**Five-axis automatic fibre laser welding machine**

**Who needs it**
- Small metalwork shops that weld sheet parts, housings and short tubes in batches of ten to a few hundred.
- Hand-held laser welding gives them uneven seams and ties up a skilled welder.

**What it must do**
- Follow programmed seams with three straight moves, a tilting beam and a turning workpiece.
- Stroke: at least 450 mm left to right, 350 mm front to back, 250 mm in height.
- Travel speed 150 mm/s; seam position repeats within ±0.05 mm.
- Beam tilts at least 40° to either side.
- Flat work up to 950 × 600 mm and 100 kg. The surface may sink by 0.2 mm at most.
- Round work up to 5 kg, turned at 25 rpm or more.
- Changeover between flat and round work within 10 minutes, without opening the machine.

**Where it stands**
- Floor space 1,650 × 1,600 mm, height up to 2,050 mm, all working moves included.
- Work surface 700 to 900 mm above the floor.
- Mass up to 450 kg without the chiller. It must roll across a level shop floor without a forklift.
- Indoors, with weld spatter and metal dust.

**What it must fit**
- Mains: 380 V three-phase with neutral, 5.5 kW.
- Our standard 1.5 kW, 1080 nm source: 440 × 480 × 177 mm, 45 kg, water cooled, with a QBH fibre plug.
- The customer's chiller, welding gas and laser-safe room.
- IEC 60825-1, class 4: key control, and a connection for the room's door switch.

**Business**
- 100 machines a year.
- Factory cost up to €16,000, source included, chiller excluded.
- Processes and suppliers are open.

The designer's answer:

**What the brief turns into**

Three loads matter: 100 kg on the table, a head that has to hang far out over the work, and 5 kg in a chuck. I allow 4 kg for a welding head and 1 kg for a wire guide on it. At 100 machines a year and €16,000, most of the money goes into source, head and drives. The pieces we make must therefore need no moulds or casting patterns, and should repeat across the axes.

**Keeping the work still and the head moving**

1. *The table is fixed and the head moves.* A moving table for 950 × 600 mm work in 11.4 mm steel weighs 51 kg, and 151 kg with the work on it. The moving axes and head come to about 41 kg. The alternative of a bridge needs over 950 mm of span, guides on both sides and posts where people load. Three stacked axes at the rear leave the front and both sides open.

2. *The price of that is overhang.* With Y fully forward, the Z module, arm and head pull on the X rails with (13 × 0.26 + 8 × 0.59 + 5 × 0.77) × 9.81 = 117 N m. Rails 96 mm apart turn this into 1.2 kN per rail, or 0.6 kN per block, and the weight adds 0.1 kN. Size 15 blocks carry more than 10 kN.

3. *Ball screws, not belts.* They suit ±0.05 mm, and a braked screw holds Z without power. Leads are 10 mm on X and Y and 5 mm on Z. At 150 mm/s the motors turn at 900 and 1,800 rpm, against 3,000 rated.

4. *One motor size for three axes.* A 400 W servo gives 1.27 N m. With 88% efficiency that is 700 N on X and Y and 1,400 N on Z. Z lifts under 20 kg, or 196 N. A smaller motor would lift that, but one flange lets all three modules share end plates, bearing blocks, carriages and couplings. This serves the cost aim. Travels are 500, 400 and 300 mm, with buffers 5 mm beyond each end.

**A flat table on a welded frame**

5. *Frame of 50 × 50 × 3 steel tube under 2 mm sheet.* A cast base would need a pattern. Welding distorts the frame, so 14 pads are milled to one plane afterwards.

6. *Table of 12 mm steel plate, ground to 11.4 mm, 1,100 × 980 mm.* It weighs 96 kg. Twelve M8 screws hold it; two further pads only support it under the work. Its top is at 799 mm.

**Tilting and turning with one cartridge**

7. *The arm is a 100 mm square aluminium tube with 5 mm walls.* The size comes from the tilt drive inside it, whose motor adapter is 84 mm across and needs the 90 mm inside. With 49 N at the beam, 449 mm from the root, it bends 49 × 449³ / (3 × 69,000 × 2.87 × 10⁶) = 0.007 mm.

8. *Tilt: a 150 W servo, a 100:1 strain wave gear and a crossed roller bearing.* If all 5 kg hung at the nozzle, 217 mm from the axis, it would ask for 10.6 N m. The gear is rated at 24 N m. The motor has a brake, and pins stop the head at about ±50°.

9. *Turning: the same cartridge at 50:1 with an 80 mm chuck.* 30 rpm needs 1,500 rpm at the motor; 100:1 would use its full 3,000. A 5 kg part 100 mm off centre asks for 4.9 N m against 16.

10. *The rotator waits on a tray behind the cabinet, plugged in.* For round work it is carried to the table, where two pins in its foot drop into reamed holes and two M6 screws hold it. Its axis is 140 mm above the table, because at 45° the focus comes down only to 128 mm one way and 53 mm the other.

**Getting light, water and gas to the head**

11. *The head is bought complete*, with two scanning mirrors and a 300 mm lens. Upright, its focus runs from 11 mm below the table top to 289 mm above it.

12. *Fibre, water and gas hang in one sleeve.* It leaves the rear wall, makes a bight that pays out for the far corner, and crosses a mast. A stay on the head takes its pull. Bends are 200 mm in the cabinet and the bight.

13. *Y and Z cables run in drag chains of 46 and 38 mm radius.* Their thickest cable is 7 mm and is rated for five diameters, 35 mm.

**Stopping a class 4 laser**

14. The stop button and the room's door switch act on one safety relay. It opens two contactors in series, which feed source and servo drives, and removes the drives' torque. Gas pressure and water flow switches cut the laser's enable line without the computer. A key switch feeds the relay.

**How the pieces are made**
- Frame: sawn tube and laser-cut plate, welded.
- Skins, doors, trays: laser-cut sheet, bent or rolled where needed. Openings, slots and edges come from one cut; holes for clinch nuts are drilled.
- Table: laser-cut, ground on both faces, drilled in a jig, phosphated.
- Module bases: one aluminium extrusion, with rail seats and bearing-block floor milled in one set-up.
- End plates, carriages, saddles, housings: milled 6061.
- Motor adapters, seal caps: turned 6061. Spindles: turned 42CrMo4 with ground seats.
- Arm: tube welded to its root, then faced and its seat milled.
- Bought: source, head, servos, drives, screws, rails, bearings, gears, chuck, switchgear, computer, monitors, casters.

**Order of assembly**
1. Weld the cabinet, mill the pads, paint.
2. Fit casters, wall fittings, shelf, source and computer.
3. Park the rotator; fit the wired electrical plate, buttons and drawer.
4. Screw on the table, then X, Y, column and Z, each built on the bench and squared by two dowels.
5. Fit arm, tilt cartridge and head.
6. Add chains, mast, monitors and doors.

For service, the side doors tilt out and lift off their hooks once unlocked, the rear panel unscrews, and each axis cover slides out over its motor plate with the next axis in place.

**Check against the brief**
- Stroke: met, 500 × 400 × 300 mm with the head upright.
- Speed: met, 150 mm/s on all three axes.
- Repeatability ±0.05 mm: to be tested. At the front, the beam is 776 mm ahead of the X axis, which magnifies any tilt there. 0.05 mm at that reach is 0.064 mrad; play and flex of the stacked axes must be worked out against it.
- Tilt: met, ±45°. At full tilt the two sides hardly overlap: leaning one way, the focus covers x −491 to 9 mm; the other way, −2 to 498 mm. On a chucked part the second reaches only the first 32 mm beyond the jaws. Whether this will do is still to be asked of the buyer; if not, X needs a longer travel.
- Flat work: met for size. In front of the X module, 1,100 × 730 mm is free to a height of 92 mm. The upright beam reaches 500 × 400 mm of it; larger work must be moved for seams beyond that.
- 100 kg with 0.2 mm of sinking: not shown, and to be tested. The estimate is 0.13 mm, but a small heavy part midway between the bearers, 580 mm apart, must be worked out first.
- Round work: met, 5 kg and 30 rpm.
- Changeover in 10 minutes: to be tested. The cabinet stays shut.
- Floor space: met while working, about 1,500 × 1,400 mm with monitors and X at its far left, and 1,540 mm deep with the drawer out. For service, the front door needs about 1,790 mm while it swings open.
- Height: met, about 1,820 mm. Work surface: met, 799 mm.
- Mass: met by estimate, 400 kg; to be weighed.
- Rolling: met in layout by four levelling casters, each rated 500 kg for about 100 kg; the push is to be tested.
- Spatter and dust: covers and a labyrinth at each carriage; to be tested.
- Mains: 5.5 kW at 380 V isn't shown. The source takes 4.5 kW; computer, monitor and supplies take 0.3 kW. That leaves 0.7 kW for servos rated 1.5 kW together, so their duty must be worked out or limited; peaks are to be measured.
- Source, chiller, gas and room: met for space and connections; the fibre's bend is open. The source has its place on the shelf, the hoses have unions and the door switch has a socket.
- IEC 60825-1: key control and interlock connection are provided; conformity is to be tested.
- Cost and volume: not costed, so neither €16,000 nor 100 machines a year is shown; part prices and work hours must be added up before release. Shared module pieces, one cartridge for two axes, and cut and welded steel serve it.

**Weak spots still open**
- The fibre bends to 130 mm in the arches beside the mast and above the head. The buyer has yet to say whether the standard source's fibre allows that in motion; if not, the arches must grow.
- Full-tilt seams on flat sheet need a raised fixture, because the focus stays 53 or 128 mm above the table. That fixture isn't in the model yet; if the buyer doesn't want one, Z must reach 128 mm lower.

design.py (build123d, millimetres) builds the pieces and their assembly, and ends with product, the parts list, where each made piece names the folder of its shop programs. Its other words: bodies: what moves as one, the first standing still; joins: how the copies of a body hold; joints: a tree, each at 0 in the pose drawn; stops: copies that meet at the end of a range; couples: gears, screws, belts and cables; cables: drawn only; order: each copy with the way it comes from, and how far; show: about six seconds of the product at work; carries: the load of its use; yearly: how many are made in a year; spec: the ratings, loads, sizes and flows of such a product; drives: what moves each axis; tools: tool points with their payload; unit: two parts of one bought reducer or screw. Part 1 of 5:

FILE: design.py
"""Five-axis automatic fibre laser welder: a steel cabinet and table, three ball screw axes, a tilting wobble head and a chuck rotator."""

from functools import cache
from math import atan2, ceil, cos, radians, sin, tan

from build123d import *


RIGHT, BACK, UP = Vector(1, 0, 0), Vector(0, 1, 0), Vector(0, 0, 1)
LEFT, FRONT, DOWN = -RIGHT, -BACK, -UP
BOTH = (-1, 1)
ORIGIN = [(0, 0, 0)]
CUT = Mode.SUBTRACT

# ---------------------------------------------------------------- fastener sizes
PITCH = {3: 0.5, 4: 0.7, 5: 0.8, 6: 1, 8: 1.25}
TAP_DRILL = {3: 2.5, 4: 3.3, 5: 4.2, 6: 5, 8: 6.8}
CLEAR = {3: 3.4, 4: 4.5, 5: 5.5, 6: 6.6, 8: 9}
COUNTERBORE = {3: 6.5, 4: 8, 5: 9.5, 6: 11}
CAP_HEAD = {3: 5.5, 4: 7, 5: 8.5, 6: 10, 8: 13}
KEY = {3: 2.5, 4: 3, 5: 4, 6: 5, 8: 6}
CLINCH_HOLE, CLINCH_NUT = {3: 4.2, 4: 5.4, 5: 6.4, 6: 8.7}, {4: (7.9, 2), 5: (8.7, 2), 6: (11, 4)}
RIVET_NUT_D, RIVET_NUT_L, OVER_RIVET_NUT, WASHER_T = 9, 14, 12, 3  # M6; the wide holes over them take up the welded frame's scatter
DOWEL_TIGHT, DOWEL_SLIP, DOWEL_SLOT = -0.02, 0.02, 8
LEAD_IN = 0.4

# ---------------------------------------------------------------- frame and skins
SKIN = 2
CABINET_X, CABINET_REAR, FRONT_WALL_Y = 545, 975, 100
INSIDE_X = CABINET_X - SKIN
CASTER_H, CASTER_PAD, CASTER_PAD_T, CASTER_BOLT = 104, 110, 12, 35
CASTER_X, CASTER_Y = 465, (157, 900)
FLOOR_Z = CASTER_H + CASTER_PAD_T
TUBE, TUBE_WALL, TUBE_R, POST_H = 50, 3, 5, 660
FRAME_BOTTOM = FLOOR_Z + SKIN
FRAME_TOP = FRAME_BOTTOM + POST_H
RING_Z = (FRAME_BOTTOM + TUBE / 2, FRAME_TOP - TUBE / 2)
POST_X = INSIDE_X - TUBE / 2
POST_Y = (FRONT_WALL_Y + SKIN + TUBE / 2, CABINET_REAR - SKIN - TUBE / 2)
FRAME_MID_Y = sum(POST_Y) / 2
CROSS_L, DEPTH_L = 2 * POST_X - TUBE, POST_Y[1] - POST_Y[0] - TUBE
BEARER_X = 290
TUBE_HOLES = (-237.5, -167.5, 167.5, 237.5)
TUBE_HOLE_Y = [FRAME_MID_Y + h for h in TUBE_HOLES]
AXIS_BEARER_Y, AXIS_BEARER_L = 815, 2 * BEARER_X - TUBE  # under the front of the X module
PAD, PAD_T, PAD_PLATE = 32, 10, 12
RIM_PADS = [(s * POST_X, y) for s in BOTH for y in (265, 740)] + [(s * 218, y) for s in BOTH for y in POST_Y]
AXIS_PADS = [(-BEARER_X, AXIS_BEARER_Y), (BEARER_X, AXIS_BEARER_Y), (0, AXIS_BEARER_Y), (0, POST_Y[1])]
WORK_PADS = [(s * BEARER_X, 450) for s in BOTH]  # the table only rests on these
PADS = RIM_PADS + AXIS_PADS
SKIN_TOP = FRAME_TOP + PAD_T - 1
TABLE_W, TABLE_D, TABLE_R = 1100, 980, 60
TABLE_PLATE, TABLE_STOCK = 12, 0.3  # levelled plate of EN 10029 class C, never under size; ground on both faces
TABLE_T = TABLE_PLATE - 2 * TABLE_STOCK
TABLE_Z = FRAME_TOP + PAD_T + TABLE_T
FIXTURE_X, FIXTURE_Y = 255, 295
ROTATOR_SEAT = (135, 300)  # where the rotator's foot stands for round work

FASCIA_Y, FASCIA_Z, FASCIA_TILT = -16, 672, 12
FASCIA_R, FASCIA_RETURN, FASCIA_DROP = 55, 30, 92
FASCIA = Plane((0, FASCIA_Y, FASCIA_Z), x_dir=RIGHT, z_dir=(0, -cos(radians(FASCIA_TILT)), sin(radians(FASCIA_TILT))))
LEG_X = 386
LEG_LINE, LEG_RADII = [(-32, 712), (46, 518), (-58, 152), (50, FLOOR_Z)], (350, 95)
SEAM = 0.3

PLATE_W, PLATE_H, PLATE_X, PLATE_UP = 236, 92, 259, 60
PLATE_SCREWS = [(a * (PLATE_W / 2 - 8), b * (PLATE_H / 2 - 8)) for a in BOTH for b in BOTH]
PLATE_WINDOW = (200, 52)
CONTROL_HOLE, CONTROL_PITCH = 22.3, 45
LEFT_CONTROLS = [-71 + k * CONTROL_PITCH for k in range(4)]
RIGHT_CONTROLS = [-72 + k * CONTROL_PITCH for k in range(3)] + [69]

DOOR_X, DOOR_Z, DOOR_R, DOOR_GAP = (-300, 272), (185, 562), 20, 2
FRONT_WALL_TOP = 582
VENT, VENT_PITCH, VENT_ROW, VENT_X, VENT_Z = (28, 7), 68, 34, 27, 344
HINGE_X, HINGE_Z, HINGE_OUT = DOOR_X[1] + DOOR_GAP / 2, (242, 525), 6
HINGE_H, HINGE_LEAF, HINGE_T, HINGE_SCREW = 40, 22, 4, (14, 11)
LATCH_X, LATCH_Z, LATCH_W, LATCH_H, LATCH_STUD = -251, 415, 27, 80, 50
STOP_W, STOP_LAP = 20, 6

PANEL_T, PANEL_DEEP = 1.5, 18
PANEL_REAR, PANEL_Z = 915, (200, 660)
PANEL_LINE = [(120, PANEL_Z[1] - 3), (78, 565), (94, 445), (14, PANEL_Z[0]), (90, PANEL_Z[0])]
PANEL_RADII = (150, 300, 45)
SIDE_VENT, SIDE_VENT_PITCH, SIDE_VENT_ROW, SIDE_VENT_COUNT, SIDE_VENT_AT = (20, 7), 36, 24, 15, (540, 368)
LOCK_Y, LOCK_Z, LOCK_D = (190, 872), 585, 19
LOCK_HUB = 26
SIDE_OPENING = ((172, 890), (225, LOCK_Z + LOCK_HUB / 2 + 3))  # the locks' hubs keep a shut door on its hooks
HOOK_Y, HOOK_W, HOOK_LEG, HOOK_PLAY = (202, 860), 30, 12, 0.8

REAR_OPENING, REAR_PANEL, REAR_Z = (640, 340), (700, 400), 390
REAR_SCREWS = [(a * (REAR_PANEL[0] / 2 - 14), REAR_Z + b * (REAR_PANEL[1] / 2 - 14)) for a in (-1, 0, 1) for b in BOTH]
FAN, FAN_HOLES, FAN_T, FANS = 120, 105, 38, [(-150, 470), (150, 470)]
GROMMET_HOLE, GROMMET_BORE = 54, 44
SLEEVE_OUTLET, REAR_GROMMETS = (-85, 660), [(30, 690), (400, 620)]
SIDE_GROMMET = (235, 694)
INLET, PEDAL_GLAND, GLAND_PLAY = (430, 260), (420, 450), 0.4
INTERLOCK, INTERLOCK_THREAD, INTERLOCK_IN = (INLET[0], 200), 16, 10  # the socket for the door switch of the laser room
MAIN_SWITCH, ROTATOR_SOCKET, SOCKET_THREAD = (860, 694), (730, 696), 25  # in the right wall
GUIDE_AT, GUIDE_W, GUIDE_FLANGE = (-470, 1085, 740), 80, 20  # the ring that the sleeve rises through
PARKED_AT, PARK_TRAY, PARK_FLANGE = (215, 1085, 600), (110, 210), 50  # the rotator's place behind the cabinet
UNIONS = {"source in": (-380, 205), "source out": (-380, 255), "head in": (-430, 260), "head out": (-430, 320), "gas": (-430, 400)}
EARTH_STUDS = {"cabinet": (375, 210), "rear panel": (250, 250), "front door": (235, 385), "side door": (850, 300)}
TABLE_EARTH = (390, 840)

TRAY_T, TRAY_X, TRAY_Y, TRAY_Z, TRAY_H = 1.5, 373, (14, 338), 586, 46
SLIDE_Y, SLIDE_Z, SLIDE_L, SLIDE_OUT = 30, 612, 300, 200
SLIDE_TRAY_HOLES, SLIDE_CHEEK_HOLES = (40, 260), (160, 280)
DRAWER_X, DRAWER_TOP, DRAWER_BOTTOM, DRAWER_R = 378, (-30, 670), (3, TRAY_Z - SKIN), 22
DRAWER_SCREWS = [(x, 26) for x in (-300, 0, 300)]
DRAWER_RETURN, FINGER_LIP = 46, 12
KEYBOARD_Y = 110  # clear of the fascia when the drawer is out

# ---------------------------------------------------------------- inside the cabinet
SHELF_T, SHELF_X, SHELF_Y = 3, (-540, BEARER_X + TUBE / 2 - 2), (176, 886)
SHELF_Z = FRAME_BOTTOM + TUBE + SHELF_T
SHELF_SCREWS = [(x, y) for x in (-POST_X, -BEARER_X, BEARER_X) for y in (TUBE_HOLE_Y[0], TUBE_HOLE_Y[3])]
SOURCE, SOURCE_AT = (440, 480, 177), (0, 420)
PC, PC_AT = (120, 380, 190), (-404, 540)
VALVE, VALVE_AT = (70, 40, 60), (-400, 820)
FLOW_SWITCH, FLOW_SWITCH_AT = (50, 40, 45), (-212, 750)
FOOT_T, FOOT_OUT = 4, 12
PEDAL_AT = (250, 480)  # on the floor, pushed under the cabinet
BACKPLATE_T, BACKPLATE_Y, BACKPLATE_Z = 2.5, (345, 905), (125, 775)
DRIVE, DRIVE_AT = (45, 160, 150), [(410 + 58 * k, 490) for k in range(5)]
FILTER, FILTER_AT = (60, 110, 60), (840, 650)
DIN_AT, DIN_L, DIN_SCREW = (625, 290), 535, 258
DIN_UNITS = {  # place on the rail, width, height, depth
    "Brake supply": (-220, 60, 120, 110), "Galvanometer supply": (-165, 40, 90, 100), "Fuse terminal": (-140, 6, 90, 85), "Safety relay": (-113, 45, 100, 115),
    "Contactor": (-66, 45, 80, 90), "Branch breaker": (21, 18, 85, 70), "Breaker": (95, 72, 85, 70), "Terminal block": (190, 100, 50, 45)}
BOARD, BOARD_T, BOARD_AT, BOARD_HOLE, STANDOFF_H = (140, 90), 1.6, (790, 490), (65, 40), 10
BOARD_PLUGS = {"supply": (-50, -37), "Z brake": (-33, -37), "B brake": (-16, -37), "gas": (15, -37), "laser": (32, -37), "fans": (49, -37),
               "left buttons": (-30, 37), "right buttons": (14, 37), "pedal": (32, 37), "interlock": (49, 37), "card": (58, -4)}

# ---------------------------------------------------------------- linear modules: x along, y across, z up from the base's underside
TRAVEL = {"X": 500, "Y": 400, "Z": 300}
TRIP, OVERTRAVEL = 2, 5  # past each end of the travel: to the limit switch, and to the buffer
LEAD = {"X": 10, "Y": 10, "Z": 5}
DRAWN_AT = {"X": 250, "Y": 200, "Z": 8}
MODULE_Y, END_T, END_SHOULDER, END_TOP = 80, 12, 52, (56, 75.5)
END_NOTCH, END_NOTCH_TOP, END_NOTCH_R = (71, 48), 52, 9  # the cover slides out over the motor plate
BASE_FLOOR, BASE_LEDGE, BASE_WALL, BASE_WALL_H, BASE_BOSS = 11, 12, 6, 44, (70, 27)
SCREW_Z, SCREW_D = 38, 16
RAIL_Y, RAIL_Z, RAIL, RAIL_PITCH, RAIL_END = 48, 18, 15, 60, 6  # HGR15
BLOCK_L, BLOCK_W, BLOCK_H, BLOCK_HOLE, BLOCK_X = 61.4, 34, 28, 13, 42  # HGH15CA
CARRIAGE_L, CARRIAGE_Z, CARRIAGE_TOP, WING_TOP = 146, RAIL_Z + BLOCK_H, 71, 80
GROOVE_Y, GROOVE_Z, CHANNEL_Y, CHANNEL_Z = (50, 68), 56, 27, 59
WING_Y = (GROOVE_Y[1] + MODULE_Y) / 2
WING_SCREWS = [(x, s * WING_Y) for x in (-58, 0, 58) for s in BOTH]
WING_DOWELS = [(s * 29, -s * WING_Y) for s in BOTH]
BLOCK_SCREWS = [(a * BLOCK_X + c * BLOCK_HOLE, b * RAIL_Y + d * BLOCK_HOLE) for a in BOTH for b in BOTH for c in BOTH for d in BOTH]
NUT_D, NUT_FLANGE, NUT_FLATS, NUT_FLANGE_T, NUT_L, NUT_PCD = 28, 48, 40, 10, 50, 38  # SFU16
NUT_ANGLES = (-45, 0, 45, 135, 180, 225)
HOUSING_L, HOUSING_Y, HOUSING_Z = 40, 26, 17
HOUSING_SCREWS = [(x, s * 20) for x in (2, 13) for s in BOTH]
BUFFER_L, BUFFER_Z, DRIVE_ROOM, STOP_POST_L = 10, 65, 68, 30
SUPPORT_L, SUPPORT_Y, SUPPORT_TOP, SUPPORT_SCREW, SUPPORT_DOWEL = 22, 30, 72, 22, 9
THRUST_BEARING, FLOAT_BEARING, THRUST_SHOULDER = (12, 28, 8), (10, 30, 9), 23  # 7001 and 6200
RETAINER, RETAINER_T, RETAINER_SCREW = 42, 4, 15
PRELOAD = 0.3  # the gap under each ring that clamps a bearing: more than the bearing's width scatters
COUPLING_D, COUPLING_L, STUB_L, STUB_ROOM = 30, 30, 12, 36
COUPLING_SCREWS = [(10.5, 4, 5.5), (10.5, 4, COUPLING_L - 5.5)]
END_SCREWS = [(s * y, z) for s in BOTH for y, z in ((16, 5.5), (75, 35))]
END_DOWELS = [(s * RAIL_Y, 9) for s in BOTH]
MOUNT_Y = 63
SERVO, SERVO_PILOT, SERVO_PCD, SERVO_L = 60, 50, 70, 96  # 60 mm servo flange
COVER_T, COVER_TOP_Y, COVER_EDGE, COVER_SCREW, COVER_TAB = 1.5, 55, (66.5, 60), 40, 49
SENSOR_Z, SENSOR_SCREW, FLAG_L, FLAG_X, FLAG_Z, FLAG_T = 34, 8, 32, 10, 66, 1.5
IDLE_ROOM = {a: OVERTRAVEL + BUFFER_L + (STOP_POST_L if a == "Z" else 0) for a in TRAVEL}
LENGTH = {a: IDLE_ROOM[a] + TRAVEL[a] + CARRIAGE_L + OVERTRAVEL + BUFFER_L + DRIVE_ROOM for a in TRAVEL}
FIRST = {a: IDLE_ROOM[a] + CARRIAGE_L / 2 for a in TRAVEL}
CARRIAGE_AT = {a: FIRST[a] + DRAWN_AT[a] for a in TRAVEL}
SENSORS_AT = {a: (FIRST[a] - TRIP - FLAG_L / 2, FIRST[a] + 26, FIRST[a] + TRAVEL[a] + TRIP + FLAG_L / 2) for a in TRAVEL}
MOUNTS = {"X": (32, 202, 542, 712), "Y": (188, 388), "Z": (22, 222, 292, 362)}
MOUNT_DOWELS = {"X": (117, 627), "Y": (206, 370), "Z": (257, 327)}

# ---------------------------------------------------------------- the stack of axes
X_AXIS_Y, Y_AXIS_FRONT, Z_BACK = 860, 557, 825
SADDLE_T = 12
SADDLE_Y = (-130, 100)
STACK_X = CARRIAGE_AT["X"] - LENGTH["X"] / 2
COLUMN_Y = Y_AXIS_FRONT + CARRIAGE_AT["Y"]
Y_AXIS_Z = TABLE_Z + WING_TOP + SADDLE_T
FOOT_Z = Y_AXIS_Z + WING_TOP + SADDLE_T
Z_AXIS_Z = FOOT_Z + 1 + END_T
MODULE = {
    "X": Plane((-LENGTH["X"] / 2, X_AXIS_Y, TABLE_Z), x_dir=RIGHT, z_dir=UP),
    "Y": Plane((STACK_X, Y_AXIS_FRONT, Y_AXIS_Z), x_dir=BACK, z_dir=UP),
    "Z": Plane((STACK_X, Z_BACK, Z_AXIS_Z), x_dir=UP, z_dir=FRONT)}
COLUMN_FOOT_X = (-95, 85)
GUSSET_T, GUSSET_H, GUSSET_BASE, GUSSET_TIP, GUSSET_SCREWS = 12, 396, 88, 32, (12, 74)
GUSSET_DOWEL = 28
Z_SADDLE_X, Z_SADDLE_ARM = (-136, 76), 20
ARM, ARM_WALL, ARM_R, ARM_L = 100, 5, 6, 324
ROOT_T, ROOT_W, ROOT_DROP, ROOT_SCREW = 15, 112, 96, 26
ROOT_LOW_SCREWS = [(s * 25, -78) for s in BOTH]
ARM_ENTRY, ARM_ENTRY_D, ARM_GROMMET_BORE = 118, 24, 21

# ---------------------------------------------------------------- rotary cartridge of B and A: z is the output's way, 0 the housing's face
CARTRIDGE_FACE, CARTRIDGE_L = 30, 57
SEAT, SEAT_R, SEAT_L, SPIGOT_PLAY = 91.5, 5.5, 28, 0.1  # milled into the tube that takes a cartridge
CARTRIDGE_SIDE_X, CARTRIDGE_SIDE_Z = 20, -42
ROLLER_BEARING, ROLLER_Z = (40, 65, 10), -2  # RB4010
CAP_D, CAP_T, CAP_PCD, SEAL = 90, 10, 78, (50, 62, 7)
SPINDLE_Z, SPINDLE_PCD, SPINDLE_PILOT, SPINDLE_BOSS, SPINDLE_END = 14, 36, 20, 27, -19
CLAMP_D, CLAMP_T, CLAMP_PCD = 46, 3, 34
FLEX_PCD, FLEX_D, FLEX_ROOM, SPLINE_D, SPLINE_Z, SPLINE_T, SPLINE_PCD = 19, 44, 48, 60, -40, 9, 54  # size 17 strain wave set
ADAPTER_D, ADAPTER_T, ADAPTER_PCD = 84, 12, 72
SMALL_SERVO, SMALL_PILOT, SMALL_PCD = 40, 30, 46  # 40 mm servo flange
STOP_RADIUS, STOP_ANGLE = 52, 57
HOME_AT, HOME_PITCH, HOME_GAP, HOME_DISC, HOME_MARK = (-38, 38), 1, 1, (124, 4), 10  # M8 x 1 sensor
FOOT_MIDDLE = -15
FOOT_SCREWS, FOOT_DOWELS = [s * 30 for s in BOTH], [s * 39 for s in BOTH]
HEAD_PLATE, HEAD_PLATE_T, HEAD_SCREWS = (134, 80), 10, [(a * 60, b) for a in BOTH for b in (-15, 25)]
HEAD_DOWELS = [(s * 60, 5) for s in BOTH]
CHUCK_D, CHUCK_L, CHUCK_RECESS, CHUCK_PCD, CHUCK_PLATE_T = 80, 50, 55, 66, 12  # K11-80
ROTATOR_AXIS = 140  # over its sole: with the head at 45 degrees either way, the focus comes down to the chuck's axis
ROTATOR_FOOT_H, ROTATOR_FOOT_T, ROTATOR_FOOT_W, ROTATOR_SOLE = ROTATOR_AXIS - ARM / 2, 40, 92, (150, 12)
ROTATOR_BOLT, ROTATOR_PIN, PIN_D, PIN_OUT, FOOT_SCREW_GRIP = 62, 41, 6, 6, 42
ROTATOR_COVER_L, ROTATOR_GLAND = 165, 30

# ---------------------------------------------------------------- head: x right, y back from its rear face, z up from the B axis
HEAD_X, HEAD_DEEP, HEAD_Z = (-53, 77), 86, (-27, 44)
FIBRE, BEAM, MIRROR_Z = (-4, -30), (53, -56), 8
NOZZLE_Z, NOZZLE_THREAD, NOZZLE_INLET, NOZZLE_BORE = -210, 14, 11.5, 10.5  # thread and bores
LENS_Z, LENS_T, FOCAL_LENGTH = -49, 6, 300
FOCUS_Z = LENS_Z + LENS_T / 2 - FOCAL_LENGTH  # 11 under the table's top at the lowest Z
SLEEVE_D = 36
STAY, STAY_T, STAY_SCREWS, CLAMP_Z, CLAMP_H, CLAMP_SCREW = (24, 48, 198), 4, (56, 76), 186, 24, 6  # width, foot and top of the sleeve's stay

# ---------------------------------------------------------------- chains, mast and monitors
CHAIN_H, CHAIN_PITCH, CHAIN_SIDE, CHAIN_BAR = 28, 30, 6, (13, 2.5)
CHAIN_END, CHAIN_SEAT = 20, 4
CHAIN_END_L = {"X": CHAIN_END + CHAIN_PITCH, "Y": CHAIN_END + 4 * CHAIN_PITCH}
X_CHAIN_W, X_CHAIN_Y, X_CHAIN_LOOP, X_CHAIN_ENDS = 60, 988, -426, (-190, STACK_X - 196)
Y_CHAIN_W, Y_CHAIN_X, Y_CHAIN_LOOP, Y_CHAIN_ENDS, Y_CHAIN_R = 68, STACK_X - 133, 610, (910, 860), 38
X_CHAIN_R, CHAIN_SCREW_INSET = (Y_AXIS_Z - TABLE_Z) / 2, 16
X_TRAY_X, X_TRAY_SCREWS, Y_TRAY_SCREWS, TRAY_SCREW_Z = (-370, -90), (30, 250), (40, 260, 600), 18
BRACKET_SCREWS = (17, 41)
POLE_D, POLE_WALL, FLANGE_D, FLANGE_T, FLANGE_PCD = 35, 2.5, 85, 8, 66
MAST_AT, MAST_L, MAST_TURN = (-500, 835), 975, -62  # 25 clear of the Y tray at the left end of X
CRADLE_R, CRADLE_ARC, CRADLE_LIP, CRADLE_W, CRADLE_H = 180, 30, 8, 46, 38
POLE_AT, POLE_L, POLE_Z = (610, sum(TUBE_HOLE_Y[:2]) / 2), 700, 783
POLE_SOCKET_D, POLE_SOCKET_H, POLE_SOCKET_BORE = (50, 40), 50, POLE_D + 0.4
POLE_BRACKET_T, POLE_BRACKET_W, POLE_BRACKET_OUT, POLE_BRACKET_DROP = 6, 116, 122, 62
MONITOR, MONITOR_ARM_Z, MONITOR_ARM_L, MONITOR_ARM_TURN, MONITOR_TURN = (516, 314, 42), 1068, 210, -70, -39
ARM_BAR, ARM_BAR_T = 30, 25
COLLAR_D, COLLAR_BORE, COLLAR_SLIT, COLLAR_SCREW, COLLAR_END = 52, POLE_D + 0.1, 2, -31, -39
CAMERA_MONITOR, CAMERA_MONITOR_TURN = (200, 166, 24), -45
VESA, VESA_T, VESA_TILT, VESA_REACH, VESA_DROP = 75, 3, 5, 30, 56  # VESA 75
PENDANT_AT, MAGNET = (66, 686), (50, 5)


# ================================================================ modelling helpers
def spot(at, way=UP):
    """The place at a point whose z points along way."""
    return Plane(at, z_dir=way).location


def ring(pcd, count, z=0, start=0):
    """Points on a bolt circle."""
    return [(pcd / 2 * cos(a := radians(start + 360 * k / count)), pcd / 2 * sin(a), z) for k in range(count)]


def level(points, z):
    return [(x, y, z) for x, y in points]


def square(half, at=(0, 0)):
    return [(at[0] + a * half, at[1] + b * half) for a in BOTH for b in BOTH]


def block(x, y, z, mode=Mode.ADD):
    """A box between two values on each axis."""
    with Locations((min(x), min(y), min(z))):
        Box(abs(x[1] - x[0]), abs(y[1] - y[0]), abs(z[1] - z[0]), align=Align.MIN, mode=mode)


def rod(points, way, d, length, mode=Mode.ADD):
    """Cylinders that start at the points and run along way."""
    with Locations(*[spot(p, way) for p in points]):
        Cylinder(d / 2, length, align=(Align.CENTER, Align.CENTER, Align.MIN), mode=mode)


def cone(points, way, d0, d1, length, mode=Mode.ADD):
    with Locations(*[spot(p, way) for p in points]):
        Cone(d0 / 2, d1 / 2, length, align=(Align.CENTER, Align.CENTER, Align.MIN), mode=mode)


def drill(points, face, d, depth):
    """Holes into the face that looks along face."""
    rod(points, -face, d, depth, CUT)


def blind(points, face, d, depth):
    """Holes that end in the point of a 140 degree drill."""
    drill(points, face, d, depth)
    cone([Vector(p) - face * depth for p in points], -face, d, 0, d / 2 * tan(radians(20)), CUT)


def tap(points, face, size, depth):
    """Blind threads, drilled three pitches deeper."""
    drill(points, face, size, depth)
    blind(points, face, TAP_DRILL[size], depth + 3 * PITCH[size])


def dowel_hole(points, face, d, depth):
    """Blind reamed holes, with room for the reamer's lead."""
    blind(points, face, d, depth + 1)


def counterbore(points, face, size, sink, through):
    drill(points, face, CLEAR[size], through)
    drill(points, face, COUNTERBORE[size], sink)


def countersink(points, face, size, through):
    """For ISO 10642 heads."""
    drill(points, face, CLEAR[size], through)
    cone(points, -face, 2.24 * size, CLEAR[size], (2.24 * size - CLEAR[size]) / 2, CUT)


def lead_in(points, face, d):
    cone(points, -face, d + 2 * LEAD_IN, d, LEAD_IN, CUT)


def turned(profile, mode=Mode.ADD):
    """Revolves (diameter, z) points about z."""
    with BuildSketch(Plane.XZ) as half:
        Polygon(*[(d / 2, z) for d, z in profile], align=None)
    revolve(half.sketch, Axis.Z, mode=mode)


def bent_line(points, radii, shift=0):
    """The edges of a line with rounded corners, moved to its left by shift."""
    points = [Vector(p) for p in points]
    ways = [(b - a).normalized() for a, b in zip(points, points[1:])]
    lefts = [UP.cross(w) for w in ways]
    edges, start = [], points[0] + lefts[0] * shift
    for k, radius in enumerate(radii):
        turn = atan2(ways[k].cross(ways[k + 1]).Z, ways[k].dot(ways[k + 1]))
        setback = radius * tan(abs(turn) / 2)
        a, b = points[k + 1] - ways[k] * setback + lefts[k] * shift, points[k + 1] + ways[k + 1] * setback + lefts[k + 1] * shift
        edges += [Edge.make_line(start, a), Edge.make_tangent_arc(a, ways[k], b)]
        start = b
    return edges + [Edge.make_line(start, points[-1] + lefts[-1] * shift)]


def band(points, radii, t):
    """The section of bent sheet: one face follows the points and radii, the metal lies on their left."""
    near, far = bent_line(points, radii), bent_line(points, radii, t)
    ends = [Edge.make_line(near[0] @ 0, far[0] @ 0), Edge.make_line(near[-1] @ 1, far[-1] @ 1)]
    return Face(Wire(near + far + ends))


def behind(points, radii, rear, shift=0):
    """The area between a bent line and the upright line at rear."""
    edges = bent_line(points, radii, shift)
    a, b = edges[0] @ 0, edges[-1] @ 1
    return Face(Wire(edges + Wire.make_polygon([b, (rear, b.Y), (rear, a.Y), a], close=False).edges()))


def form(plane, section, start, end, mode=Mode.ADD):
    """Extrudes a section on a plane from start to end along the plane's normal."""
    extrude(plane.offset(start) * section, end - start, dir=plane.z_dir, mode=mode)


def box_in(x, y, radius=0, mode=Mode.ADD):
    """A rectangle between two values on each axis of the sketch."""
    with Locations((sum(x) / 2, sum(y) / 2)):
        if radius:
            RectangleRounded(x[1] - x[0], y[1] - y[0], radius, mode=mode)
        else:
            Rectangle(x[1] - x[0], y[1] - y[0], mode=mode)


def holes_in(points, d):
    with Locations(*points):
        Circle(d / 2, mode=CUT)


def slots_in(points, size):
    with Locations(*points):
        SlotOverall(*size, mode=CUT)


def about(middle, size):
    return middle - size / 2, middle + size / 2


def box_tube(side, wall, radius, length):
    with BuildSketch() as section:
        RectangleRounded(side, side, radius)
        RectangleRounded(side - 2 * wall, side - 2 * wall, max(radius - wall, 1), mode=CUT)
    extrude(section.sketch, length)


def in_fascia(up, depth):
    """The (y, z) of a point so far up the fascia and so deep behind it."""
    p = FASCIA.from_local_coords((0, up, -depth))
    return p.Y, p.Z


# ================================================================ cabinet
def make_post():
    with BuildPart() as post:
        box_tube(TUBE, TUBE_WALL, TUBE_R, POST_H)
    return post.part


def make_cross_tube():
    with BuildPart() as tube:
        box_tube(TUBE, TUBE_WALL, TUBE_R, CROSS_L)
        drill([(TUBE / 2, 0, CROSS_L / 2)], RIGHT, 4.5, TUBE_WALL)  # vent for welding
    return tube.part


def make_depth_tube():
    """Side rail and bearer; rivet nuts take the shelf, the electrical plate and the pole bracket, and the spare holes vent it."""
    with BuildPart() as tube:
        box_tube(TUBE, TUBE_WALL, TUBE_R, DEPTH_L)
        drill([(TUBE / 2, 0, DEPTH_L / 2 + h) for h in TUBE_HOLES], RIGHT, RIVET_NUT_D, TUBE_WALL)
        drill([(0, TUBE / 2, DEPTH_L / 2 + h) for h in TUBE_HOLES[::3]], BACK, RIVET_NUT_D, TUBE_WALL)
    return tube.part


def make_axis_bearer():
    with BuildPart() as tube:
        box_tube(TUBE, TUBE_WALL, TUBE_R, AXIS_BEARER_L)
        drill([(TUBE / 2, 0, AXIS_BEARER_L / 2)], RIGHT, 4.5, TUBE_WALL)  # vent for welding
    return tube.part


def make_table_pad():
    with BuildPart() as pad:
        with BuildSketch():
            RectangleRounded(PAD, PAD, 3)
        extrude(amount=PAD_T)
        drill([(0, 0, PAD_T)], UP, 8, PAD_T)
    return pad.part


def make_caster_pad():
    with BuildPart() as pad:
        with BuildSketch():
            RectangleRounded(CASTER_PAD, CASTER_PAD, 8)
        extrude(amount=CASTER_PAD_T)
        drill(level(square(CASTER_BOLT), CASTER_PAD_T), UP, 8, CASTER_PAD_T)
    return pad.part


def make_floor():
    with BuildPart() as floor:
        with BuildSketch():
            box_in((-INSIDE_X, INSIDE_X), (LEG_LINE[-1][0] + 1, CABINET_REAR - SKIN))
            box_in((-LEG_X, LEG_X), (0, FRONT_WALL_Y), mode=CUT)
            holes_in([PEDAL_GLAND], 16 + GLAND_PLAY)
        extrude(amount=SKIN)
    return floor.part


def side_wall(right):
    with BuildPart() as wall:
        with BuildSketch():
            add(behind(LEG_LINE, LEG_RADII, CABINET_REAR))
            box_in((0, CABINET_REAR), (FASCIA_Z, SKIN_TOP))
            edge = FASCIA_R + FASCIA_RETURN
            Polygon(*[in_fascia(u, d) for u, d in ((-FASCIA_DROP - SEAM, -40), (-FASCIA_DROP - SEAM, edge), (150, edge), (150, -40))], align=None, mode=CUT)
            box_in(*SIDE_OPENING, 10, CUT)
            if right:
                holes_in([(y, RING_Z[1]) for y in TUBE_HOLE_Y[:2]], OVER_RIVET_NUT)
                holes_in([SIDE_GROMMET], GROMMET_HOLE)
                holes_in([MAIN_SWITCH], CONTROL_HOLE)
                holes_in([ROTATOR_SOCKET], SOCKET_THREAD + GLAND_PLAY)
        extrude(amount=SKIN)
    return wall.part


def make_left_wall():
    return side_wall(False)


def make_right_wall():
    return side_wall(True)


def make_rear_wall():
    with BuildPart() as wall:
        with BuildSketch():
            box_in((-INSIDE_X, INSIDE_X), (FLOOR_Z, SKIN_TOP))
            box_in(about(0, REAR_OPENING[0]), about(REAR_Z, REAR_OPENING[1]), 10, CUT)
            holes_in(REAR_GROMMETS, GROMMET_HOLE)
            holes_in([SLEEVE_OUTLET], 50 + GLAND_PLAY)
            holes_in([INLET, *UNIONS.values()], 25 + GLAND_PLAY)
            holes_in([INTERLOCK], INTERLOCK_THREAD + GLAND_PLAY)
        extrude(amount=SKIN)
        drill(level(REAR_SCREWS, SKIN), UP, CLINCH_HOLE[5], SKIN)
    return wall.part


def on_sole(spread, at=(0, 0)):
    """The two bolts or the two pins of the rotator's foot."""
    return [(at[0], at[1] + s * spread) for s in BOTH]


def wall_channel(width, flange, middle, length):
    """A channel that stands out of the rear wall with its flanges up; the origin lies on its floor, middle behind the wall."""
    line = [(width / 2, flange), (width / 2, 0), (-width / 2, 0), (-width / 2, flange)]
    form(Plane.XZ, band(line, [SKIN] * 2, SKIN), middle - length, middle)


def make_sleeve_guide():
    """Keeps the rising sleeve out of the way of the Y tray and the chain bracket."""
    middle = GUIDE_AT[1] - CABINET_REAR
    with BuildPart() as guide:
        wall_channel(GUIDE_W, GUIDE_FLANGE, middle, middle + GUIDE_W / 2)
        drill(ORIGIN, UP, GROMMET_HOLE, SKIN)
    return guide.part


def make_rotator_tray():
    """The rotator is bolted to it, plugged in, while the table is used for flat work."""
    with BuildPart() as tray:
        wall_channel(PARK_TRAY[0], PARK_FLANGE, PARKED_AT[1] - CABINET_REAR, PARK_TRAY[1])
        drill(level(on_sole(ROTATOR_BOLT), 0), UP, CLINCH_HOLE[6], SKIN)
        drill(level(on_sole(ROTATOR_PIN), 0), UP, PIN_D + 0.6, SKIN)
    return tray.part


def hinge_screws(side):
    return [(HINGE_X + side * HINGE_SCREW[0], z + s * HINGE_SCREW[1]) for z in HINGE_Z for s in BOTH]


def make_front_wall():
    with BuildPart() as wall:
        with BuildSketch():
            box_in((-LEG_X, LEG_X), (FRAME_BOTTOM, FRONT_WALL_TOP))
            box_in((DOOR_X[0] - DOOR_GAP, DOOR_X[1] + DOOR_GAP), (DOOR_Z[0] - DOOR_GAP, DOOR_Z[1] + DOOR_GAP), DOOR_R + DOOR_GAP, CUT)
            holes_in(hinge_screws(1), CLEAR[4])
        extrude(amount=SKIN)
    return wall.part


def make_door_stop():
    """Strip behind the door's upper and lower edge, on which it closes."""
    with BuildPart() as strip:
        with BuildSketch():
            RectangleRounded(DOOR_X[1] - DOOR_X[0] - 2 * DOOR_R, STOP_W, 3)
        extrude(amount=SKIN)
    return strip.part


def make_cheek():
    """Inner side of a leg; its rear arm carries a drawer slide."""
    with BuildPart() as cheek:
        with BuildSketch():
            inside = FRONT_WALL_Y + SKIN
            add(behind(LEG_LINE, LEG_RADII, inside))
            box_in((-10, inside), (FASCIA_Z, SKIN_TOP))
            Polygon(*[in_fascia(u, d) for u, d in ((-20, -40), (-20, SKIN + SEAM), (150, SKIN + SEAM), (150, -40))], align=None, mode=CUT)
            box_in((0, inside), (FLOOR_Z - 1, FRAME_BOTTOM), mode=CUT)
            arm, under = SLIDE_Y + SLIDE_L + 5, FRAME_TOP - TUBE
            Polygon((inside, 500), (arm, SLIDE_Z - 25), (arm, SLIDE_Z + 25), (inside + TUBE, under), (inside, under), align=None)
            holes_in([(SLIDE_Y + y, SLIDE_Z) for y in SLIDE_CHEEK_HOLES], CLEAR[4])
        extrude(amount=SKIN)
    return cheek.part


@cache
def nose_room():
    """The room inside fascia and legs. The sheets stand on its faces and meet corner to corner for the weld."""
    with BuildPart() as room:
        with BuildSketch(Plane(FASCIA.origin, x_dir=RIGHT, z_dir=FASCIA.y_dir).offset(-700)):
            box_in((-INSIDE_X, INSIDE_X), (SKIN, 400), FASCIA_R - SKIN)
        extrude(amount=900)
        above = Vector(LEG_LINE[0]) * 2 - Vector(LEG_LINE[1])
        form(Plane.YZ, behind([above, *LEG_LINE[1:]], LEG_RADII, 150, SKIN), -CABINET_X, CABINET_X, Mode.INTERSECT)
    return room.part


def make_fascia():
    with BuildPart() as trim:
        add(nose_room())
        split(bisect_by=Plane(FASCIA.from_local_coords((0, -FASCIA_DROP, 0)), z_dir=FASCIA.y_dir))
        split(bisect_by=FASCIA.offset(-FASCIA_R - FASCIA_RETURN))
        split(bisect_by=Plane.XY.offset(SKIN_TOP), keep=Keep.BOTTOM)
    skin = [f for f in trim.faces() if abs(f.normal_at().dot(FASCIA.y_dir)) < 1e-6 and f.normal_at().dot(FASCIA.z_dir) > -0.5]
    with BuildPart() as fascia:
        for face in skin:
            thicken(face, SKIN)
        with BuildSketch(FASCIA):
            with Locations(*[(s * PLATE_X, PLATE_UP) for s in BOTH]):
                RectangleRounded(*PLATE_WINDOW, 5)
                with Locations(*PLATE_SCREWS):
                    Circle(CLEAR[4] / 2)
        extrude(amount=-SKIN, mode=CUT)
    return fascia.part


def make_right_leg_face():
    with BuildPart() as trim:
        add(nose_room())
        split(bisect_by=Plane.YZ.offset(LEG_X + SKIN))
    wave = [(Plane.YZ.offset(LEG_X + SKIN) * e) for e in bent_line(LEG_LINE, LEG_RADII, SKIN)]
    skin = [f for f in trim.faces() if abs(f.normal_at().X) < 1e-6 and any(f.distance_to(e @ 0.9) < 1e-3 for e in wave)]
    with BuildPart() as leg:
        for face in skin:
            thicken(face, SKIN)
    return leg.part


def make_left_leg_face():
    with BuildPart() as leg:
        add(mirror(make_right_leg_face(), Plane.YZ, mode=Mode.PRIVATE))
    return leg.part


def on_base(xs, z=0):
    """Points on both mounting ledges of a module."""
    return [(x, s * MOUNT_Y, z) for x in xs for s in BOTH]


def mount_dowels(axis, z=0):
    return [(x, s * MOUNT_Y, z) for x, s in zip(MOUNT_DOWELS[axis], BOTH)]


def chain_screws(x, y, width, along):
    """The two screws of a chain's end link."""
    return [Vector(x, y) + UP.cross(along) * s * (width / 2 - CHAIN_SCREW_INSET) for s in BOTH]


X_CHAIN_SCREWS = [chain_screws(x - CHAIN_END / 2, X_CHAIN_Y, X_CHAIN_W, RIGHT) for x in X_CHAIN_ENDS]
Y_CHAIN_SCREWS = [chain_screws(Y_CHAIN_X, y - CHAIN_END / 2, Y_CHAIN_W, BACK) for y in Y_CHAIN_ENDS]


def seen_from(plane, axis, points):
    """Points of a module in the coordinates of what carries it."""
    return [plane.to_local_coords(MODULE[axis].from_local_coords(p)) for p in points]


def make_table():
    with BuildPart() as table:
        with BuildSketch() as outline:
            box_in(about(0, TABLE_W), (0, TABLE_D))
            fillet(outline.vertices().group_by(Axis.Y)[0], TABLE_R)
            fillet(outline.vertices().group_by(Axis.Y)[-1], 5)
        extrude(amount=-TABLE_T)
        top = Plane.XY.offset(TABLE_Z)
        countersink(level(PADS, 0), UP, 8, TABLE_T)
        drill(seen_from(top, "X", on_base(MOUNTS["X"])), UP, 6, TABLE_T)
        drill(seen_from(top, "X", mount_dowels("X")), UP, 5 + DOWEL_TIGHT, TABLE_T)
        drill([Vector(MAST_AT) + p for p in ring(FLANGE_PCD, 4, start=45)], UP, 6, TABLE_T)
        drill(X_CHAIN_SCREWS[0][:1], UP, 4, TABLE_T)
        tap([(*TABLE_EARTH, -TABLE_T)], DOWN, 4, 6)
        drill([(s * FIXTURE_X, FIXTURE_Y, 0) for s in BOTH], UP, 6, TABLE_T)
        drill(level(on_sole(ROTATOR_BOLT, ROTATOR_SEAT), 0), UP, 6, TABLE_T)  # the rotator's bolts
        drill(level(on_sole(ROTATOR_PIN, ROTATOR_SEAT), 0), UP, PIN_D + DOWEL_SLIP, TABLE_T)  # and its pins
    return table.part


def button_plate(controls):
    with BuildPart() as plate:
        with BuildSketch():
            RectangleRounded(PLATE_W, PLATE_H, 5)
            holes_in(PLATE_SCREWS, CLEAR[4])
            holes_in([(x, 0) for x in controls], CONTROL_HOLE)
        extrude(amount=SKIN)
    return plate.part


def make_left_button_plate():
    return button_plate(LEFT_CONTROLS)


def make_right_button_plate():
    return button_plate(RIGHT_CONTROLS)


def vent_rows(at, pitch, row, count):
    """Three rows of slots; the middle one is staggered and has one fewer."""
    return [(at[0] + (k - (n - 1) / 2) * pitch, at[1] + r * row) for r, n in ((-1, count), (0, count - 1), (1, count)) for k in range(n)]


def make_front_door():
    with BuildPart() as door:
        with BuildSketch():
            box_in(DOOR_X, DOOR_Z, DOOR_R)
            slots_in(vent_rows((VENT_X, VENT_Z), VENT_PITCH, VENT_ROW, 6), VENT)
            box_in(about(LATCH_X, LATCH_W + 0.6), about(LATCH_Z, LATCH_H + 0.6), 2, CUT)
            holes_in(hinge_screws(-1), CLEAR[4])
        extrude(amount=SKIN)
        drill([(LATCH_X, LATCH_Z + s * LATCH_STUD, SKIN) for s in BOTH], UP, 4, SKIN)  # flush M4 studs
    return door.part


def make_door_stiffener():
    """Angle inside the door's top and bottom edge."""
    with BuildPart() as angle:
        form(Plane.YZ, band([(0, 14), (0, 0), (20, 0)], [2 * PANEL_T], PANEL_T), -240, 240)
    return angle.part


def make_right_side_door():
    """x backward, y up; the face lies on z = 0 and the flanges go toward the cabinet."""
    bend = 2 * PANEL_T
    low, high, rear = PANEL_Z[0] + bend, PANEL_Z[1] - bend, PANEL_REAR - bend
    with BuildPart() as door:
        with BuildSketch():
            add(behind(PANEL_LINE, PANEL_RADII, rear))
            box_in((0, rear), (0, low), mode=CUT)
            slots_in(vent_rows(SIDE_VENT_AT, SIDE_VENT_PITCH, SIDE_VENT_ROW, SIDE_VENT_COUNT), SIDE_VENT)
            holes_in([(y, LOCK_Z) for y in LOCK_Y], LOCK_D + 0.4)
        extrude(amount=-PANEL_T)
        form(Plane.YZ, band([(PANEL_Z[1], -PANEL_DEEP), (PANEL_Z[1], 0), (high - 1, 0)], [bend], PANEL_T), PANEL_LINE[0][0] + 2, rear - 1)
        form(Plane.YZ, band([(low + 1, 0), (PANEL_Z[0], 0), (PANEL_Z[0], -PANEL_DEEP)], [bend], PANEL_T), PANEL_LINE[-1][0] + SEAM, rear - 1)
        form(Plane.XZ, band([(PANEL_REAR, -PANEL_DEEP), (PANEL_REAR, 0), (rear - 1, 0)], [bend], PANEL_T), 1 - high, -low - 1)
    return door.part


def make_left_side_door():
    with BuildPart() as door:
        add(mirror(make_right_side_door(), Plane.XY, mode=Mode.PRIVATE))
    return door.part


def make_door_rim():
    """The wavy front edge of a side door."""
    with BuildPart() as rim:
        form(Plane.XY, band(PANEL_LINE, PANEL_RADII, PANEL_T), 0, PANEL_DEEP - PANEL_T)
    return rim.part


def make_door_hook():
    """Hangs a side door on the lower edge of its opening."""
    out, inner = PANEL_DEEP - PANEL_T, -SKIN - PANEL_T - HOOK_PLAY
    with BuildPart() as hook:
        form(Plane.XZ, band([(inner, -HOOK_LEG), (inner, 0), (out, 0), (out, 24)], [PANEL_T, 2 * PANEL_T], PANEL_T), -HOOK_W / 2, HOOK_W / 2)
    return hook.part


def make_rear_panel():
    with BuildPart() as panel:
        with BuildSketch():
            box_in(about(0, REAR_PANEL[0]), about(REAR_Z, REAR_PANEL[1]), 8)
            holes_in(REAR_SCREWS, CLEAR[5] + 0.5)
            for fan in FANS:
                holes_in(square(FAN_HOLES / 2, fan), CLEAR[4])
                slots_in([(fan[0], fan[1] + 11 * k) for k in range(-4, 5)], (88, 7))
        extrude(amount=PANEL_T)
    return panel.part


def make_drawer_tray():
    bend, top = 2 * TRAY_T, TRAY_H
    with BuildPart() as tray:
        form(Plane.XZ, band([(-TRAY_X, top), (-TRAY_X, 0), (TRAY_X, 0), (TRAY_X, top)], [bend, bend], TRAY_T), bend - TRAY_Y[1], -TRAY_Y[0])
        form(Plane.YZ, band([(TRAY_Y[1] - bend - 1, 0), (TRAY_Y[1] + 1, 0), (TRAY_Y[1] + 1, top / 2)], [bend], TRAY_T), -TRAY_X + 6, TRAY_X - 6)
        for s in BOTH:
            drill([(s * TRAY_X, SLIDE_Y + y, SLIDE_Z - TRAY_Z) for y in SLIDE_TRAY_HOLES], RIGHT * s, CLEAR[4], TRAY_T)
        drill(level(DRAWER_SCREWS, TRAY_T), UP, CLEAR[4], TRAY_T)
    return tray.part


def make_drawer_front():
    top, bottom = Vector(DRAWER_TOP), Vector(DRAWER_BOTTOM)
    slope = Plane((0, *DRAWER_BOTTOM), x_dir=RIGHT, z_dir=(0, bottom.Y - top.Y, top.X - bottom.X))
    high = (top - bottom).length
    with BuildPart() as front:
        with BuildSketch(slope) as face:
            Polygon((6 - DRAWER_X, 3), (DRAWER_X - 6, 3), (DRAWER_X, high - 6), (-DRAWER_X, high - 6), align=None)
            fillet(face.vertices().group_by(Axis.Y)[0], DRAWER_R)
        extrude(amount=-SKIN)
        middle = (top + bottom) / 2
        form(Plane.YZ, band([top + (16, 0), top, top + (middle - top).normalized() * 6], [2 * SKIN], SKIN), -DRAWER_X, DRAWER_X)
        form(Plane.YZ, band([middle, bottom, bottom + (DRAWER_RETURN, 0), bottom + (DRAWER_RETURN, -FINGER_LIP)], [2 * SKIN, SKIN], SKIN), 32 - DRAWER_X, DRAWER_X - 32)
        drill(level(DRAWER_SCREWS, TRAY_Z), UP, CLEAR[4], SKIN)
    return front.part


def feet(size, at=(0, 0)):
    """Where the screws of a unit on the shelf stand."""
    ys = (0,) if size[1] < 100 else (30 - size[1] / 2, size[1] / 2 - 30)
    return [(at[0] + s * (size[0] / 2 + FOOT_OUT), at[1] + y) for s in BOTH for y in ys]


SHELF_UNITS = {"Laser source": (SOURCE, SOURCE_AT), "Computer": (PC, PC_AT), "Gas valve": (VALVE, VALVE_AT), "Flow switch": (FLOW_SWITCH, FLOW_SWITCH_AT)}
SHELF_NUTS = [p for unit in SHELF_UNITS.values() for p in feet(*unit)]


def make_shelf():
    with BuildPart() as shelf:
        with BuildSketch():
            box_in(SHELF_X, SHELF_Y, 6)
            holes_in(SHELF_SCREWS, OVER_RIVET_NUT)
        extrude(amount=-SHELF_T)
        drill(level(SHELF_NUTS, 0), UP, CLINCH_HOLE[6], SHELF_T)
    return shelf.part


def tabs(size, at=(0, 0)):
    """Where the screws of a unit on the electrical plate stand."""
    return [(at[0], at[1] + s * (size[1] / 2 + 8)) for s in BOTH]


BACKPLATE_SCREWS = [(y, z) for y in TUBE_HOLE_Y[1::2] for z in RING_Z]
BOARD_HOLES = [(a * BOARD_HOLE[0], b * BOARD_HOLE[1]) for a in (-1, 0, 1) for b in BOTH]
EARTH_AT, LOCK_WASHER_T, LUG_T, LUG_BARREL, STUD_FLANGE_T = (870, 200), 0.5, 0.8, (10, 0, 14), 1
UNIT_SCREWS = [p for at in DRIVE_AT for p in tabs(DRIVE, at)] + tabs(FILTER, FILTER_AT)
DIN_SCREWS = [(DIN_AT[0] + s * DIN_SCREW, DIN_AT[1]) for s in BOTH]
BACKPLATE_NUTS = UNIT_SCREWS + DIN_SCREWS + [EARTH_AT]


def make_electrical_plate():
    t, (front, rear) = BACKPLATE_T, BACKPLATE_Y
    with BuildPart() as plate:
        form(Plane.XZ, band([(front, 20), (front, 0), (rear, 0), (rear, 20)], [2 * t, 2 * t], t), -BACKPLATE_Z[1], -BACKPLATE_Z[0])
        drill(level(BACKPLATE_SCREWS, t), UP, OVER_RIVET_NUT, t)
        drill(level(BACKPLATE_NUTS, t), UP, CLINCH_HOLE[4], t)
        drill([Vector(*BOARD_AT, t) + p for p in BOARD_HOLES], UP, CLINCH_HOLE[3], t)
    return plate.part


def make_io_board():
    with BuildPart() as board:
        with BuildSketch():
            Rectangle(*BOARD)
            holes_in(BOARD_HOLES, 3.2)
        extrude(amount=BOARD_T)
    return board.part

# ================================================================ linear modules
def base_outline(stock=0):
    """The extruded section as (y, z); stock lies on the underside, on the rail seats and on the floor, where the bearing block stands."""
    inner, outer, wall = RAIL_Y - RAIL / 2, RAIL_Y + RAIL / 2 + 1, MODULE_Y - BASE_WALL
    half = [(MODULE_Y, -stock), (MODULE_Y, BASE_WALL_H), (BASE_BOSS[0], BASE_WALL_H), (BASE_BOSS[0], BASE_BOSS[1] + 3), (wall, BASE_BOSS[1] - 1),
            (wall, BASE_LEDGE), (outer, BASE_LEDGE), (outer, RAIL_Z + stock), (inner + stock, RAIL_Z + stock), (inner + stock, RAIL_Z + 3),
            (inner - 4, RAIL_Z + 3), (inner - 4, BASE_FLOOR)]
    if stock:
        half += [(SUPPORT_Y + 4, BASE_FLOOR), (SUPPORT_Y + 3, BASE_FLOOR + stock)]
    return half + [(-y, z) for y, z in reversed(half)]


def rail_screws(axis):
    count = (LENGTH[axis] - 50) // RAIL_PITCH + 1
    return [LENGTH[axis] / 2 + (k - (count - 1) / 2) * RAIL_PITCH for k in range(count)]


def support_at(axis):
    return LENGTH[axis] - DRIVE_ROOM


def sensor_screws(axis, y):
    return [(x + s * SENSOR_SCREW, y, SENSOR_Z) for x in SENSORS_AT[axis] for s in BOTH]


def module_base(axis):
    length, support = LENGTH[axis], support_at(axis) + SUPPORT_L / 2
    with BuildPart() as base:
        with BuildSketch(Plane.YZ):
            Polygon(*base_outline(), align=None)
        extrude(amount=length, dir=RIGHT)
        tap([(x, s * RAIL_Y, RAIL_Z) for x in rail_screws(axis) for s in BOTH], UP, 4, 12)
        drill(on_base(MOUNTS[axis], BASE_LEDGE), UP, CLEAR[6], BASE_LEDGE)
        locating, squaring = mount_dowels(axis)
        drill([locating], DOWN, 5 + DOWEL_SLIP, BASE_LEDGE)
        with BuildSketch(), Locations(squaring):
            SlotOverall(DOWEL_SLOT, 5 + DOWEL_SLIP)
        extrude(amount=BASE_LEDGE, mode=CUT)
        counterbore([(support, s * SUPPORT_SCREW, 0) for s in BOTH], DOWN, 6, 6.5, BASE_FLOOR)
        drill([(support, s * SUPPORT_DOWEL, BASE_FLOOR) for s in BOTH], UP, 4 + DOWEL_TIGHT, BASE_FLOOR)
        for x, face in ((0, LEFT), (length, RIGHT)):
            tap([(x, y, z) for y, z in END_SCREWS], face, 4, 11)
            dowel_hole([(x, y, z) for y, z in END_DOWELS], face, 4 + DOWEL_TIGHT, 7)
        drill(sensor_screws(axis, MODULE_Y), BACK, 3, MODULE_Y - BASE_BOSS[0])
        if tray := {"X": X_TRAY_SCREWS, "Y": Y_TRAY_SCREWS}.get(axis):
            drill([(x, MODULE_Y, TRAY_SCREW_Z) for x in tray], BACK, 4, BASE_WALL)
    return base.part


def make_x_base():
    return module_base("X")


def make_y_base():
    return module_base("Y")


def make_z_base():
    return module_base("Z")


def module_cover(axis):
    """Its flat ends lie on the end plates; its skirts hang in the carriage's grooves."""
    length, top = LENGTH[axis], END_TOP[1] + COVER_T
    with BuildPart() as cover:
        line = [(COVER_EDGE[0], COVER_EDGE[1]), (COVER_TOP_Y, top), (-COVER_TOP_Y, top), (-COVER_EDGE[0], COVER_EDGE[1])]
        form(Plane.YZ, band(line, [3 * COVER_T] * 2, COVER_T), 0.5, length - 0.5)
        block((1 - END_T, length + END_T - 1), (-COVER_TAB, COVER_TAB), (END_TOP[1], top))
        drill(cover_screws(axis), UP, CLEAR[3], COVER_T)
    return cover.part


def cover_screws(axis):
    return [(x, s * COVER_SCREW, END_TOP[1] + COVER_T) for x in (-END_T / 2, LENGTH[axis] + END_T / 2) for s in BOTH]


def make_x_cover():
    return module_cover("X")


def make_y_cover():
    return module_cover("Y")


def make_z_cover():
    return module_cover("Z")


def end_plate(*shoulder):
    """What both end plates share: x across the module, y up, z away from the base."""
    with BuildSketch() as outline:
        half = [(MODULE_Y, 0), *shoulder]
        Polygon(*half, *[(-x, y) for x, y in reversed(half)], align=None)
        if END_NOTCH in shoulder:
            fillet([v for v in outline.vertices() if abs(abs(v.X) - END_NOTCH[0]) < 1e-6], END_NOTCH_R)
    extrude(outline.sketch, END_T, dir=UP)
    counterbore(level(END_SCREWS, END_T), UP, 4, 4.5, END_T)
    drill(level(END_DOWELS, END_T), UP, 4 + DOWEL_SLIP, END_T)
    tap([(s * COVER_SCREW, END_TOP[1], END_T / 2) for s in BOTH], BACK, 3, 7)


def make_idle_plate():
    with BuildPart() as plate:
        end_plate((MODULE_Y, END_SHOULDER), END_TOP)
        drill([(0, SCREW_Z, END_T)], UP, FLOAT_BEARING[1], END_T)
        lead_in([(0, SCREW_Z, END_T)], UP, FLOAT_BEARING[1])
        tap([(0, BUFFER_Z, 0)], DOWN, 4, 8)  # buffer
    return plate.part


SERVO_HOLES = [(x, y + SCREW_Z) for x, y, z in ring(SERVO_PCD, 4, start=45)]


def make_motor_plate():
    with BuildPart() as plate:
        end_plate((MODULE_Y, END_NOTCH[1]), END_NOTCH, (END_NOTCH_TOP, END_TOP[1]))
        drill([(0, SCREW_Z, END_T)], UP, SERVO_PILOT, END_T)
        lead_in([(0, SCREW_Z, END_T)], UP, SERVO_PILOT)
        drill(level(SERVO_HOLES, END_T), UP, 5, END_T)
    return plate.part


def make_bearing_block():
    """Fixed end of a ball screw: x across the module, y up, z toward the motor.."""
    seat = 2 * THRUST_BEARING[2] - PRELOAD
    with BuildPart() as support:
        block((-SUPPORT_Y, SUPPORT_Y), (BASE_FLOOR, SUPPORT_TOP), (0, SUPPORT_L))
        centre = [(0, SCREW_Z, SUPPORT_L)]
        drill(centre, UP, THRUST_BEARING[1], seat)
        drill(centre, UP, THRUST_SHOULDER, SUPPORT_L)
        lead_in(centre, UP, THRUST_BEARING[1])
        tap(level(square(RETAINER_SCREW, (0, SCREW_Z)), SUPPORT_L), UP, 4, 10)
        tap([(0, BUFFER_Z, 0)], DOWN, 4, 8)
        tap([(s * SUPPORT_SCREW, BASE_FLOOR, SUPPORT_L / 2) for s in BOTH], FRONT, 6, 14)
        dowel_hole([(s * SUPPORT_DOWEL, BASE_FLOOR, SUPPORT_L / 2) for s in BOTH], FRONT, 4 + DOWEL_SLIP, 7)
    return support.part


def make_bearing_retainer():
    with BuildPart() as retainer:
        with BuildSketch():
            RectangleRounded(RETAINER, RETAINER, 4)
            holes_in([(0, 0)], THRUST_SHOULDER)
            holes_in(square(RETAINER_SCREW), CLEAR[4])
        extrude(amount=RETAINER_T)
    return retainer.part


def make_carriage():
    """Bridges the four blocks; the cover passes over its back and its wings reach round the cover."""
    ends = about(0, CARRIAGE_L)
    with BuildPart() as carriage:
        block(ends, (-MODULE_Y, MODULE_Y), (CARRIAGE_Z, WING_TOP))
        block(ends, (-GROOVE_Y[1], GROOVE_Y[1]), (CARRIAGE_TOP, WING_TOP), CUT)
        for s in BOTH:
            block(ends, (s * GROOVE_Y[0], s * GROOVE_Y[1]), (GROOVE_Z, WING_TOP), CUT)
        block(ends, (-CHANNEL_Y, CHANNEL_Y), (CARRIAGE_Z, CHANNEL_Z), CUT)
        counterbore(level(BLOCK_SCREWS, CARRIAGE_TOP), UP, 4, CARRIAGE_TOP - CARRIAGE_Z - 6, CARRIAGE_TOP - CARRIAGE_Z)
        counterbore(level(HOUSING_SCREWS, CARRIAGE_TOP), UP, 5, 5.5, CARRIAGE_TOP - CHANNEL_Z)
        tap(level(WING_SCREWS, WING_TOP), UP, 5, 12)
        dowel_hole(level(WING_DOWELS, WING_TOP), UP, 5 + DOWEL_TIGHT, 9)
        tap([(s * FLAG_X, MODULE_Y, FLAG_Z) for s in BOTH], BACK, 3, 7)
    return carriage.part


def nut_screws(x):
    return [(x, NUT_PCD / 2 * cos(radians(a)), SCREW_Z + NUT_PCD / 2 * sin(radians(a))) for a in NUT_ANGLES]


def make_nut_housing():
    with BuildPart() as housing:
        block(about(0, HOUSING_L), (-HOUSING_Y, HOUSING_Y), (HOUSING_Z, CHANNEL_Z))
        drill([(-HOUSING_L / 2, 0, SCREW_Z)], LEFT, NUT_D, HOUSING_L)
        lead_in([(-HOUSING_L / 2, 0, SCREW_Z)], LEFT, NUT_D)
        tap(nut_screws(-HOUSING_L / 2), LEFT, 5, 12)
        tap(level(HOUSING_SCREWS, CHANNEL_Z), UP, 5, 12)
    return housing.part


def make_sensor_flag():
    low = BASE_WALL_H + 1
    with BuildPart() as flag:
        form(Plane.YZ, band([(MODULE_Y, FLAG_Z + 7), (MODULE_Y, low), (MODULE_Y + 12, low)], [2 * FLAG_T], FLAG_T), -FLAG_L / 2, FLAG_L / 2)
        drill([(s * FLAG_X, MODULE_Y, FLAG_Z) for s in BOTH], FRONT, CLEAR[3], FLAG_T)
    return flag.part


def wing_plate(ends):
    """A plate on a carriage's wings, in the carriage's x and y."""
    with BuildSketch() as outline:
        box_in(*ends, 3)
    extrude(outline.sketch, SADDLE_T)
    counterbore(level(WING_SCREWS, SADDLE_T), UP, 5, 6, SADDLE_T)
    drill(level(WING_DOWELS, SADDLE_T), UP, 5 + DOWEL_SLIP, SADDLE_T)


WINGS = {a: Plane(MODULE[a].from_local_coords((CARRIAGE_AT[a], 0, WING_TOP)), x_dir=MODULE[a].x_dir, z_dir=MODULE[a].z_dir) for a in TRAVEL}
